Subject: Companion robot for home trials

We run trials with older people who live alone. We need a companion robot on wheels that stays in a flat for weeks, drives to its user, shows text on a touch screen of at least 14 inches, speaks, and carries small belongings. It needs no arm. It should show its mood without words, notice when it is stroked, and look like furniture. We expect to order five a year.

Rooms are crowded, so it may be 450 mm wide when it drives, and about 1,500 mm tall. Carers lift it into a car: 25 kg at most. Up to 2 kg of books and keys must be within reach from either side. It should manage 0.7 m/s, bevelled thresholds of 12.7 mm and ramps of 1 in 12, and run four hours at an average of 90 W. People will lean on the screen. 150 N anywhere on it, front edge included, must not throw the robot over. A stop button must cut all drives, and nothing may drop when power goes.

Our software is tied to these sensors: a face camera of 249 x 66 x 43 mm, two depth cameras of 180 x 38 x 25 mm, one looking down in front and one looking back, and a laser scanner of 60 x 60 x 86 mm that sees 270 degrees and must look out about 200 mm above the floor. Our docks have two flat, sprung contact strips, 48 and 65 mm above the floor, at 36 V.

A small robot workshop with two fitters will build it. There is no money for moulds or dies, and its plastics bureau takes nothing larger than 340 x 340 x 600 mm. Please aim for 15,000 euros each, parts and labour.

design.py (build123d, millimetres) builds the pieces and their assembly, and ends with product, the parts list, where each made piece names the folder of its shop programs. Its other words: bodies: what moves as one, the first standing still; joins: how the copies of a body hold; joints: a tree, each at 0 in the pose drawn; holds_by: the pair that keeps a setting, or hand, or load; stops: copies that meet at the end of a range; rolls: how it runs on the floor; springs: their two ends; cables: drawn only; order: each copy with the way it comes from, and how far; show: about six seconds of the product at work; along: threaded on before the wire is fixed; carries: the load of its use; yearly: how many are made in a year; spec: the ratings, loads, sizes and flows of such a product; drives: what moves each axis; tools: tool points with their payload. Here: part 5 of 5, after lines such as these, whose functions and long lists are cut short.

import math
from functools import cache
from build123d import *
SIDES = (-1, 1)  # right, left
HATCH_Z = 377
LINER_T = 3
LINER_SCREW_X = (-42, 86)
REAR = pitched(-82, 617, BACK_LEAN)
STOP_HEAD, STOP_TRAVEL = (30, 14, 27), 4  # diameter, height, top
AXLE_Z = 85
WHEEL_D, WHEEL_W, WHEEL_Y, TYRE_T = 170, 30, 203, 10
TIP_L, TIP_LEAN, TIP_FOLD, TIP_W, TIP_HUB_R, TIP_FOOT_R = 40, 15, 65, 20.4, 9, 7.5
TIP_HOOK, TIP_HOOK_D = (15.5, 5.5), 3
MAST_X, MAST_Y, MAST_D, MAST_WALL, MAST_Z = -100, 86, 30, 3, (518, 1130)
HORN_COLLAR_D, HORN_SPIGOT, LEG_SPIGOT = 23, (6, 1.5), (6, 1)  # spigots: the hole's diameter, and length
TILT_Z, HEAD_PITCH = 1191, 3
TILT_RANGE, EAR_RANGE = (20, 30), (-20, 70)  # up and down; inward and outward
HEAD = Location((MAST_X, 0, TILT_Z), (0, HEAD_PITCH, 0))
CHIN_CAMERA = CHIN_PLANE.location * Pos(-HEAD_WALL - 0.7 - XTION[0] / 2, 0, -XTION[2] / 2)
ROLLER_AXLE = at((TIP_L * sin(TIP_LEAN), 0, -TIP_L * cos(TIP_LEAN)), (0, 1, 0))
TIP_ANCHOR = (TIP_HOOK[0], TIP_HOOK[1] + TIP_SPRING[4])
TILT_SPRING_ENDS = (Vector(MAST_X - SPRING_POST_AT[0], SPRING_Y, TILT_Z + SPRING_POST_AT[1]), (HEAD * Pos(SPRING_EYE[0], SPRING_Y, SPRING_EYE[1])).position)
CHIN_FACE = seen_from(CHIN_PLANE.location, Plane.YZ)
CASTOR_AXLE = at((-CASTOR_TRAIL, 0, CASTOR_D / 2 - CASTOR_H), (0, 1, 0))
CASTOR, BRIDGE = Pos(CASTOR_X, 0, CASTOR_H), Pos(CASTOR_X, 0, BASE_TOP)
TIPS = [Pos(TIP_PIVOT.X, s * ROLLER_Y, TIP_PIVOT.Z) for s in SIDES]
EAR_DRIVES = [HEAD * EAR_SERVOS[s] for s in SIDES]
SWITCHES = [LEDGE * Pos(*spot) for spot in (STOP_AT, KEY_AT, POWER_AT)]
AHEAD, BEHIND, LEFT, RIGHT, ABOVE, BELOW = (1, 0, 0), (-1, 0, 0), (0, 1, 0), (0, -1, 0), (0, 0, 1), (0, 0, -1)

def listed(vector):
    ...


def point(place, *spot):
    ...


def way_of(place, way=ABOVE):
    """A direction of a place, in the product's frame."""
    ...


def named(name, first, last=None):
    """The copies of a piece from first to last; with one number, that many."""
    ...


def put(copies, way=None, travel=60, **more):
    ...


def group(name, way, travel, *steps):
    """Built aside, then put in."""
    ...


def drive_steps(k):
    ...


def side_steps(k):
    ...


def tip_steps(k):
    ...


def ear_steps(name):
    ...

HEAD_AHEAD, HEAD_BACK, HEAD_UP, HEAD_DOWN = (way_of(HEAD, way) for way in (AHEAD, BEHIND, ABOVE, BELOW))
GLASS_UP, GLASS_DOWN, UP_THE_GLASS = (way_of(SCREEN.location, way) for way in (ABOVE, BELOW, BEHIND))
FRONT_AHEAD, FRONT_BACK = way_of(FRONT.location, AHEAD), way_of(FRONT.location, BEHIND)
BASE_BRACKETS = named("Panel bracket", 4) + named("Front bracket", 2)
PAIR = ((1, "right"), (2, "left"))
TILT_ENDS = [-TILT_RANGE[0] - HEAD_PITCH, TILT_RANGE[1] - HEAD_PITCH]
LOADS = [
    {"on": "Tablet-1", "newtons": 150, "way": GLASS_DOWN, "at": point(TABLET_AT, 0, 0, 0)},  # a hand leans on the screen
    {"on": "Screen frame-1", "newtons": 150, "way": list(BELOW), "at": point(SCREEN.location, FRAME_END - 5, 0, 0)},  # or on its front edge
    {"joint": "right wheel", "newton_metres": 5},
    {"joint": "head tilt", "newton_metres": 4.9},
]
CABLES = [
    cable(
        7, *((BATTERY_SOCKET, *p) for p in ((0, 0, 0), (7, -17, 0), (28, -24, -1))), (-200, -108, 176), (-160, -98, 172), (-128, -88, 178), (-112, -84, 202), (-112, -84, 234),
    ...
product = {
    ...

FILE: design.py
    "joints": [
        *[{"name": name, "type": "hinge", "on": "body", "moves": name, "at": [0, s * WHEEL_Y, AXLE_Z], "axis": list(LEFT)} for s, name in zip(SIDES, ("right wheel", "left wheel"))],
        {"name": "castor swivel", "type": "hinge", "on": "body", "moves": "castor fork", "at": listed(CASTOR.position), "axis": list(ABOVE)},
        {"name": "castor wheel", "type": "hinge", "on": "castor fork", "moves": "castor wheel", "at": listed((CASTOR * CASTOR_AXLE).position), "axis": list(LEFT)},
        *[{"name": f"{side} anti-tip leg", "type": "hinge", "on": "body", "moves": f"{side} anti-tip leg", "at": listed(TIPS[k - 1].position), "axis": list(LEFT), "range": [0, TIP_FOLD]} for k, side in PAIR],
        *[{"name": f"{side} roller", "type": "hinge", "on": f"{side} anti-tip leg", "moves": f"{side} roller", "at": listed((TIPS[k - 1] * ROLLER_AXLE).position), "axis": list(LEFT)} for k, side in PAIR],
        {"name": "head tilt", "type": "hinge", "on": "body", "moves": "head", "at": [MAST_X, MAST_Y, TILT_Z], "axis": list(LEFT), "range": TILT_ENDS},
        *[
            {"name": name, "type": "hinge", "on": "head", "moves": name, "at": listed(place.position), "axis": way, "range": list(EAR_RANGE)}
            for name, place, way in zip(("right ear", "left ear"), EAR_DRIVES, (HEAD_AHEAD, HEAD_BACK))
        ],
        {"name": "stop button", "type": "slide", "on": "body", "moves": "stop button", "at": listed(SWITCHES[0].position), "axis": GLASS_DOWN, "range": [0, STOP_TRAVEL], "holds_by": ["Stop button-1", "Stop button head-1"]},
    ],
    "stops": [
        *[{"joint": "head tilt", "at": end, "between": ["Horn leg-1", "Tilt stop screw-1"]} for end in TILT_ENDS],
        *[{"joint": f"{side} anti-tip leg", "at": end, "between": [f"Anti-tip leg-{k}", f"Anti-tip bracket-{k}"]} for k, side in PAIR for end in (0, TIP_FOLD)],
    ],
    "springs": [
        {"copy": "Tilt spring-1", "from": ["body", listed(TILT_SPRING_ENDS[0])], "to": ["head", listed(TILT_SPRING_ENDS[1])]},
        *[
            {"copy": f"Anti-tip spring-{k}", "from": [f"{side} anti-tip leg", point(TIPS[k - 1], TIP_HOOK[0], 0, TIP_HOOK[1])], "to": ["body", point(TIPS[k - 1], TIP_ANCHOR[0], 0, TIP_ANCHOR[1])]}
            for k, side in PAIR
        ],
    ],
    "drives": [
        *[{"joint": name, "by": [f"Gearbox-{k}", f"Motor shaft-{k}"], "rated": 2.7, "peak": 5, "speed": 540} for k, name in ((1, "right wheel"), (2, "left wheel"))],
        {"joint": "head tilt", "by": ["Tilt servo-1", "Tilt servo horn-1"], "rated": 1.57, "peak": 4.9, "speed": 180},
        *[{"joint": name, "by": [f"Ear servo-{k}", f"Ear servo horn-{k}"], "rated": 0.1, "peak": 0.52, "speed": 360} for k, name in ((1, "right ear"), (2, "left ear"))],
    ],
    "rolls": {"along": list(AHEAD), "wheels": [["right wheel", "Tyre-1"], ["left wheel", "Tyre-2"], ["castor wheel", "Castor wheel-1"]]},
    "tools": [{"on": "Liner-1", "at": [sum(LINER_SCREW_X) / 2, 0, HATCH_Z + LINER_T], "payload_kg": 2}],
    "carries": [{"on": ["Liner-1"], "newtons": 20}],
    "cables": CABLES,
    "order": [
        put("Base plate-1"),
        *drive_steps(1),
        *drive_steps(2),
        *group("castor", ABOVE, 120, put("Castor bridge-1"), put(["Castor plate-1", "Castor fork-1", "Castor wheel-1"], BELOW, 100), put(named("Castor screw", 4), ABOVE), *(put(f"Castor nut-{k}", path=[[0, 0, -11], [60 if k > 2 else -60, 0, 0]]) for k in range(1, 5))),
        put(named("Bridge screw", 4), ABOVE),
        *tip_steps(1),
        *tip_steps(2),
        *group("scanner", ABOVE, 100, put("Scanner bracket-1"), put(named("Scanner bracket nut", 2), ABOVE), put("Laser scanner-1", AHEAD), put(named("Scanner screw", 4), BEHIND)),
        put(named("Scanner bracket screw", 2), BELOW),
        *group("contacts", ABOVE, 100, put("Contact block-1"), put(named("Charging contact", 2), BEHIND), put(named("Contact screw", 4), AHEAD)),
        put(named("Contact block screw", 2), BELOW),
        *group("battery tray", ABOVE, 60, put("Battery tray-1"), put(named("Tray insert", 2), BEHIND)),
        put(named("Tray screw", 4), ABOVE),
        put(named("Short post", 4) + named("Long post", 2), ABOVE, 160),
        put(named("Post screw", 6), BELOW),
        *[step for k, name in enumerate(BASE_BRACKETS, 7) for step in group(f"bracket {k}", ABOVE, 60, put(name), put(f"Bracket insert-{k}", BELOW))],
        put(named("Lower bracket screw", 6), BELOW),
        *group(
            "middle deck", ABOVE, 420, put("Middle deck-1"), put(named("Main board standoff", 4) + named("Deck nut", 10) + named("Angle nut", 2), BELOW),
            put(named("Deck grommet", 3), ABOVE), put("Computer-1", ABOVE), put(named("Computer screw", 4), BELOW),
        ),
        put(named("Post screw", 7, 10), ABOVE),
        put(named("Hammer nut", 2), ABOVE, 400),
        put(named("Corner angle", 2), ABOVE),
        put(named("Angle screw", 2), BEHIND),
        put(named("Angle foot screw", 2), ABOVE),
        put(named("Panel bracket", 5, 8) + named("Front bracket", 3, 4), ABOVE),
        put(named("Upper bracket screw", 6), ABOVE),
        put(["Main board-1", "Converter 12 V-1", "Charger-1", "Inertial sensor-1", "Radio gateway-1"], ABOVE),
        put(named("Main board screw", 4) + named("Converter screw", 4), ABOVE),
        put("Foil plug-1", BEHIND),
        put("Hammer nut-10", ABOVE, 220),
        put("Hammer nut-9", ABOVE, 190),
        put([*named("Hammer nut", 3, 5), "Hammer nut-7"], ABOVE, 130),
        put(["Hammer nut-6", "Hammer nut-8"], ABOVE),
        put(named("Cable clip", 2), AHEAD),
        put(named("Clip screw", 2), AHEAD),
        *group("rear camera", BEHIND, 60, put("Camera shelf-1"), put("Depth camera-1", ABOVE), put(named("Camera screw", 2), BELOW)),
        put(named("Shelf washer", 2), BEHIND),
        put(named("Shelf screw", 2), BEHIND),
        *group("mast", AHEAD, 100, put("Mast-1"), put("Mast bush-1", BELOW), put("Mast pin-1", LEFT), put("Mast clamp-2", BELOW, 120), put("Mast clamp-1", BELOW)),
        put(named("Clamp foot screw", 2), AHEAD),
        put(named("Clamp foot screw", 3, 4), RIGHT),
        put(named("Clamp screw", 2), AHEAD),
        *group("top deck", ABOVE, 540, put("Top deck-1"), put(named("Deck nut", 11, 12), GLASS_DOWN)),
        put(named("Post screw", 11, 12), ABOVE),
        put("Grommet-1", ABOVE, 20),
        *group(
            "rim", ABOVE, 540, put("Rim-1"), put(["Stop button-1", "Stop button head-1"], GLASS_UP), put(["Key switch-1", "Switch key-1", "Power button-1"], GLASS_UP),
            put(named("Switch nut", 3), GLASS_DOWN), put("Stop button contacts-1", GLASS_DOWN),
        ),
        put(named("Rim screw", 3), ABOVE),
        put("Tray mat-1", ABOVE, 540),
        put("Webcam-1", ABOVE),
        *side_steps(1),
        *side_steps(2),
        put("Wheel cover-1", RIGHT),
        put("Wheel cover-2", LEFT),
        put(named("Cover screw", 4), BELOW),
        put("Liner-1", LEFT, 420),
        put(named("Liner screw", 4), ABOVE),
        put(named("Fan", 2), FRONT_BACK, 20),
        put(named("Fan grille", 2), FRONT_AHEAD),
        put(named("Fan screw", 8), FRONT_AHEAD),
        *group("skirt", AHEAD, 60, put("Front skirt-1"), put(named("Lower corner strip", 2), FRONT_BACK)),
        *group("front", AHEAD, 60, put("Front panel-1"), put(named("Front bracket", 5, 6), FRONT_BACK), put(named("Bracket insert", 5, 6), GLASS_UP)),
        put("Screen frame-1", GLASS_UP, 80),
        put(named("Frame washer", 4), GLASS_UP),
        put(named("Frame screw", 4), GLASS_UP),
        put(["Tablet-1", "Tablet display-1"], GLASS_UP),
        put(named("Tablet screw", 2), RIGHT),
        put(named("Tablet screw", 3, 4), LEFT),
        put("Front collision strip-1", FRONT_AHEAD),
        put("Rear skirt-1", BEHIND, 200),
        put("Rear collision strip-1", BEHIND, 300),
        put("Battery-1", BEHIND, 260),
        *group("strap", BEHIND, 100, put("Battery strap-1"), put("Battery pad-1", AHEAD)),
        put(named("Strap screw", 2), BEHIND),
        *group(
            "door", BEHIND, 300, put("Rear door-1"), put([*named("Touch electrode", 4), "Camera scoop-1"], way_of(REAR.location, AHEAD), 150),
            put(named("Door cup", 2), RIGHT), put(named("Door cup", 3, 4), LEFT),
        ),
        put([*named("Cup screw", 2), "Door screw-1"], RIGHT),
        put([*named("Cup screw", 3, 4), "Door screw-2"], LEFT),
        put("Microphone-1", AHEAD),
        put("Cable tie-1", in_place="tied"),
        put("Neck collar-1", ABOVE),
        put("Collar screw-1", AHEAD),
        *group("fork", RIGHT, 60, put("Neck fork-1"), put(["Tilt bearing inner ring-1", "Tilt bearing outer ring-1"], LEFT), put(["Tilt servo-1", "Tilt servo horn-1"], LEFT), put(named("Tilt servo screw", 4), RIGHT)),
        put(named("Fork screw", 4), RIGHT),
        *group(
            "cheek", LEFT, 60, put("Neck cheek-1"), put(["Horn bearing inner ring-1", "Horn bearing outer ring-1"], RIGHT), put(["Horn spacer-1", "Tilt stop screw-1"], LEFT),
            put("Neck spring post-1", RIGHT),
        ),
        put(named("Fork screw", 5, 8), LEFT),
        put("Sail frame-1", UP_THE_GLASS, 200),
        put("Sail-1", along="Sail frame-1"),
        put("Sensor cloth-1", along="Sail frame-1"),
        put("Pressure array-1", AHEAD, 8),
        put("Neck front-1", AHEAD),
        put("Neck rear-1", UP_THE_GLASS),
        put(["Neck screw-2", "Lower neck screw-1"], AHEAD),
        put("Neck screw-1", BEHIND),

        {"group": "chin camera", "steps": [put("Chin bracket-1"), put("Depth camera-2", way_of(HEAD * CHIN_CAMERA)), put(named("Camera screw", 3, 4), way_of(HEAD * CHIN_CAMERA, BELOW), 10)]},
        {"group": "horn leg", "steps": [put("Horn leg-1"), put("Head spring post-1", RIGHT), put("Spring post nut-1", LEFT)]},
        {"group": "carrier", "steps": [
            put("Head carrier-1"), put(named("Carrier nut", 6) + ["Carrier grommet-1"], HEAD_UP, 20), put(named("Carrier nut", 7, 14), HEAD_DOWN, 20),
            put(named("Carrier nut", 15, 18), HEAD_AHEAD, 20), put(named("Head board standoff", 4), HEAD_BACK), put(["Head board-1"], HEAD_AHEAD, 100), put(named("Head board screw", 4), HEAD_AHEAD),
            put([*named("Ear servo", 2), *named("Ear servo horn", 2)], HEAD_AHEAD, 100), put(named("Ear servo screw", 8), HEAD_BACK), put(named("Loudspeaker", 2), HEAD_UP),
            put(named("Loudspeaker screw", 8), HEAD_UP), put("Pivot leg-1", HEAD_DOWN), put("@horn leg", HEAD_DOWN), put(named("Web screw", 4), HEAD_DOWN), put("Kinect-1", HEAD_AHEAD), put("Kinect screw-1", HEAD_DOWN),
            put("@chin camera", HEAD_DOWN), put(named("Chin bracket screw", 2), HEAD_DOWN),
        ]},
        put("@carrier", path=[[0, LEG_SPIGOT[1] + 0.2, 0], [100 * v for v in HEAD_UP]]),
        put(named("Horn screw", 4), LEFT),
        put("Pivot pin-1", RIGHT),
        put(named("Pivot screw", 2), RIGHT),
        put("Tilt spring-1", RIGHT, 15),
        {"group": "head shell", "steps": [put("Head shell-1"), put(named("Shell insert", 4), HEAD_BACK)]},
        put("@head shell", path=[[45, 0, 0], [100 * v for v in HEAD_AHEAD]]),
        put("Head back-1", HEAD_BACK),
        put(named("Shell screw", 4) + named("Carrier screw", 4), HEAD_BACK),
        *group("face", HEAD_AHEAD, 60, put("Face plate-1"), put("Eye display-1", HEAD_BACK)),
        put("Chin plate-1", way_of(HEAD * CHIN_FACE.location)),
        *ear_steps("Right"),
        *ear_steps("Left"),
        put("Ear hood-1", HEAD_BACK),
        put(named("Hood screw", 2), HEAD_BACK),
    ],
    "show": [
        {"move": {"roll": 400, "right ear": 30, "left ear": 30}, "seconds": 1.8},
        {"move": {"head tilt": 24, "right ear": -15, "left ear": -15}, "seconds": 1.2},
        {"move": {"head tilt": -18, "right ear": 65, "left ear": 10}, "seconds": 1.2},
        {"move": {"head tilt": 5, "right ear": 10, "left ear": 65}, "seconds": 1},
        {"move": {"head tilt": 0, "right ear": 0, "left ear": 0}, "seconds": 0.8},
        {"move": {"roll": 0}, "seconds": 1.8},
    ],
    "spec": {"grams": 25000, "size": [None, 450, 1500], "volts": 25.6, "watts": 90, "run_hours": 4, "loads": LOADS},
}
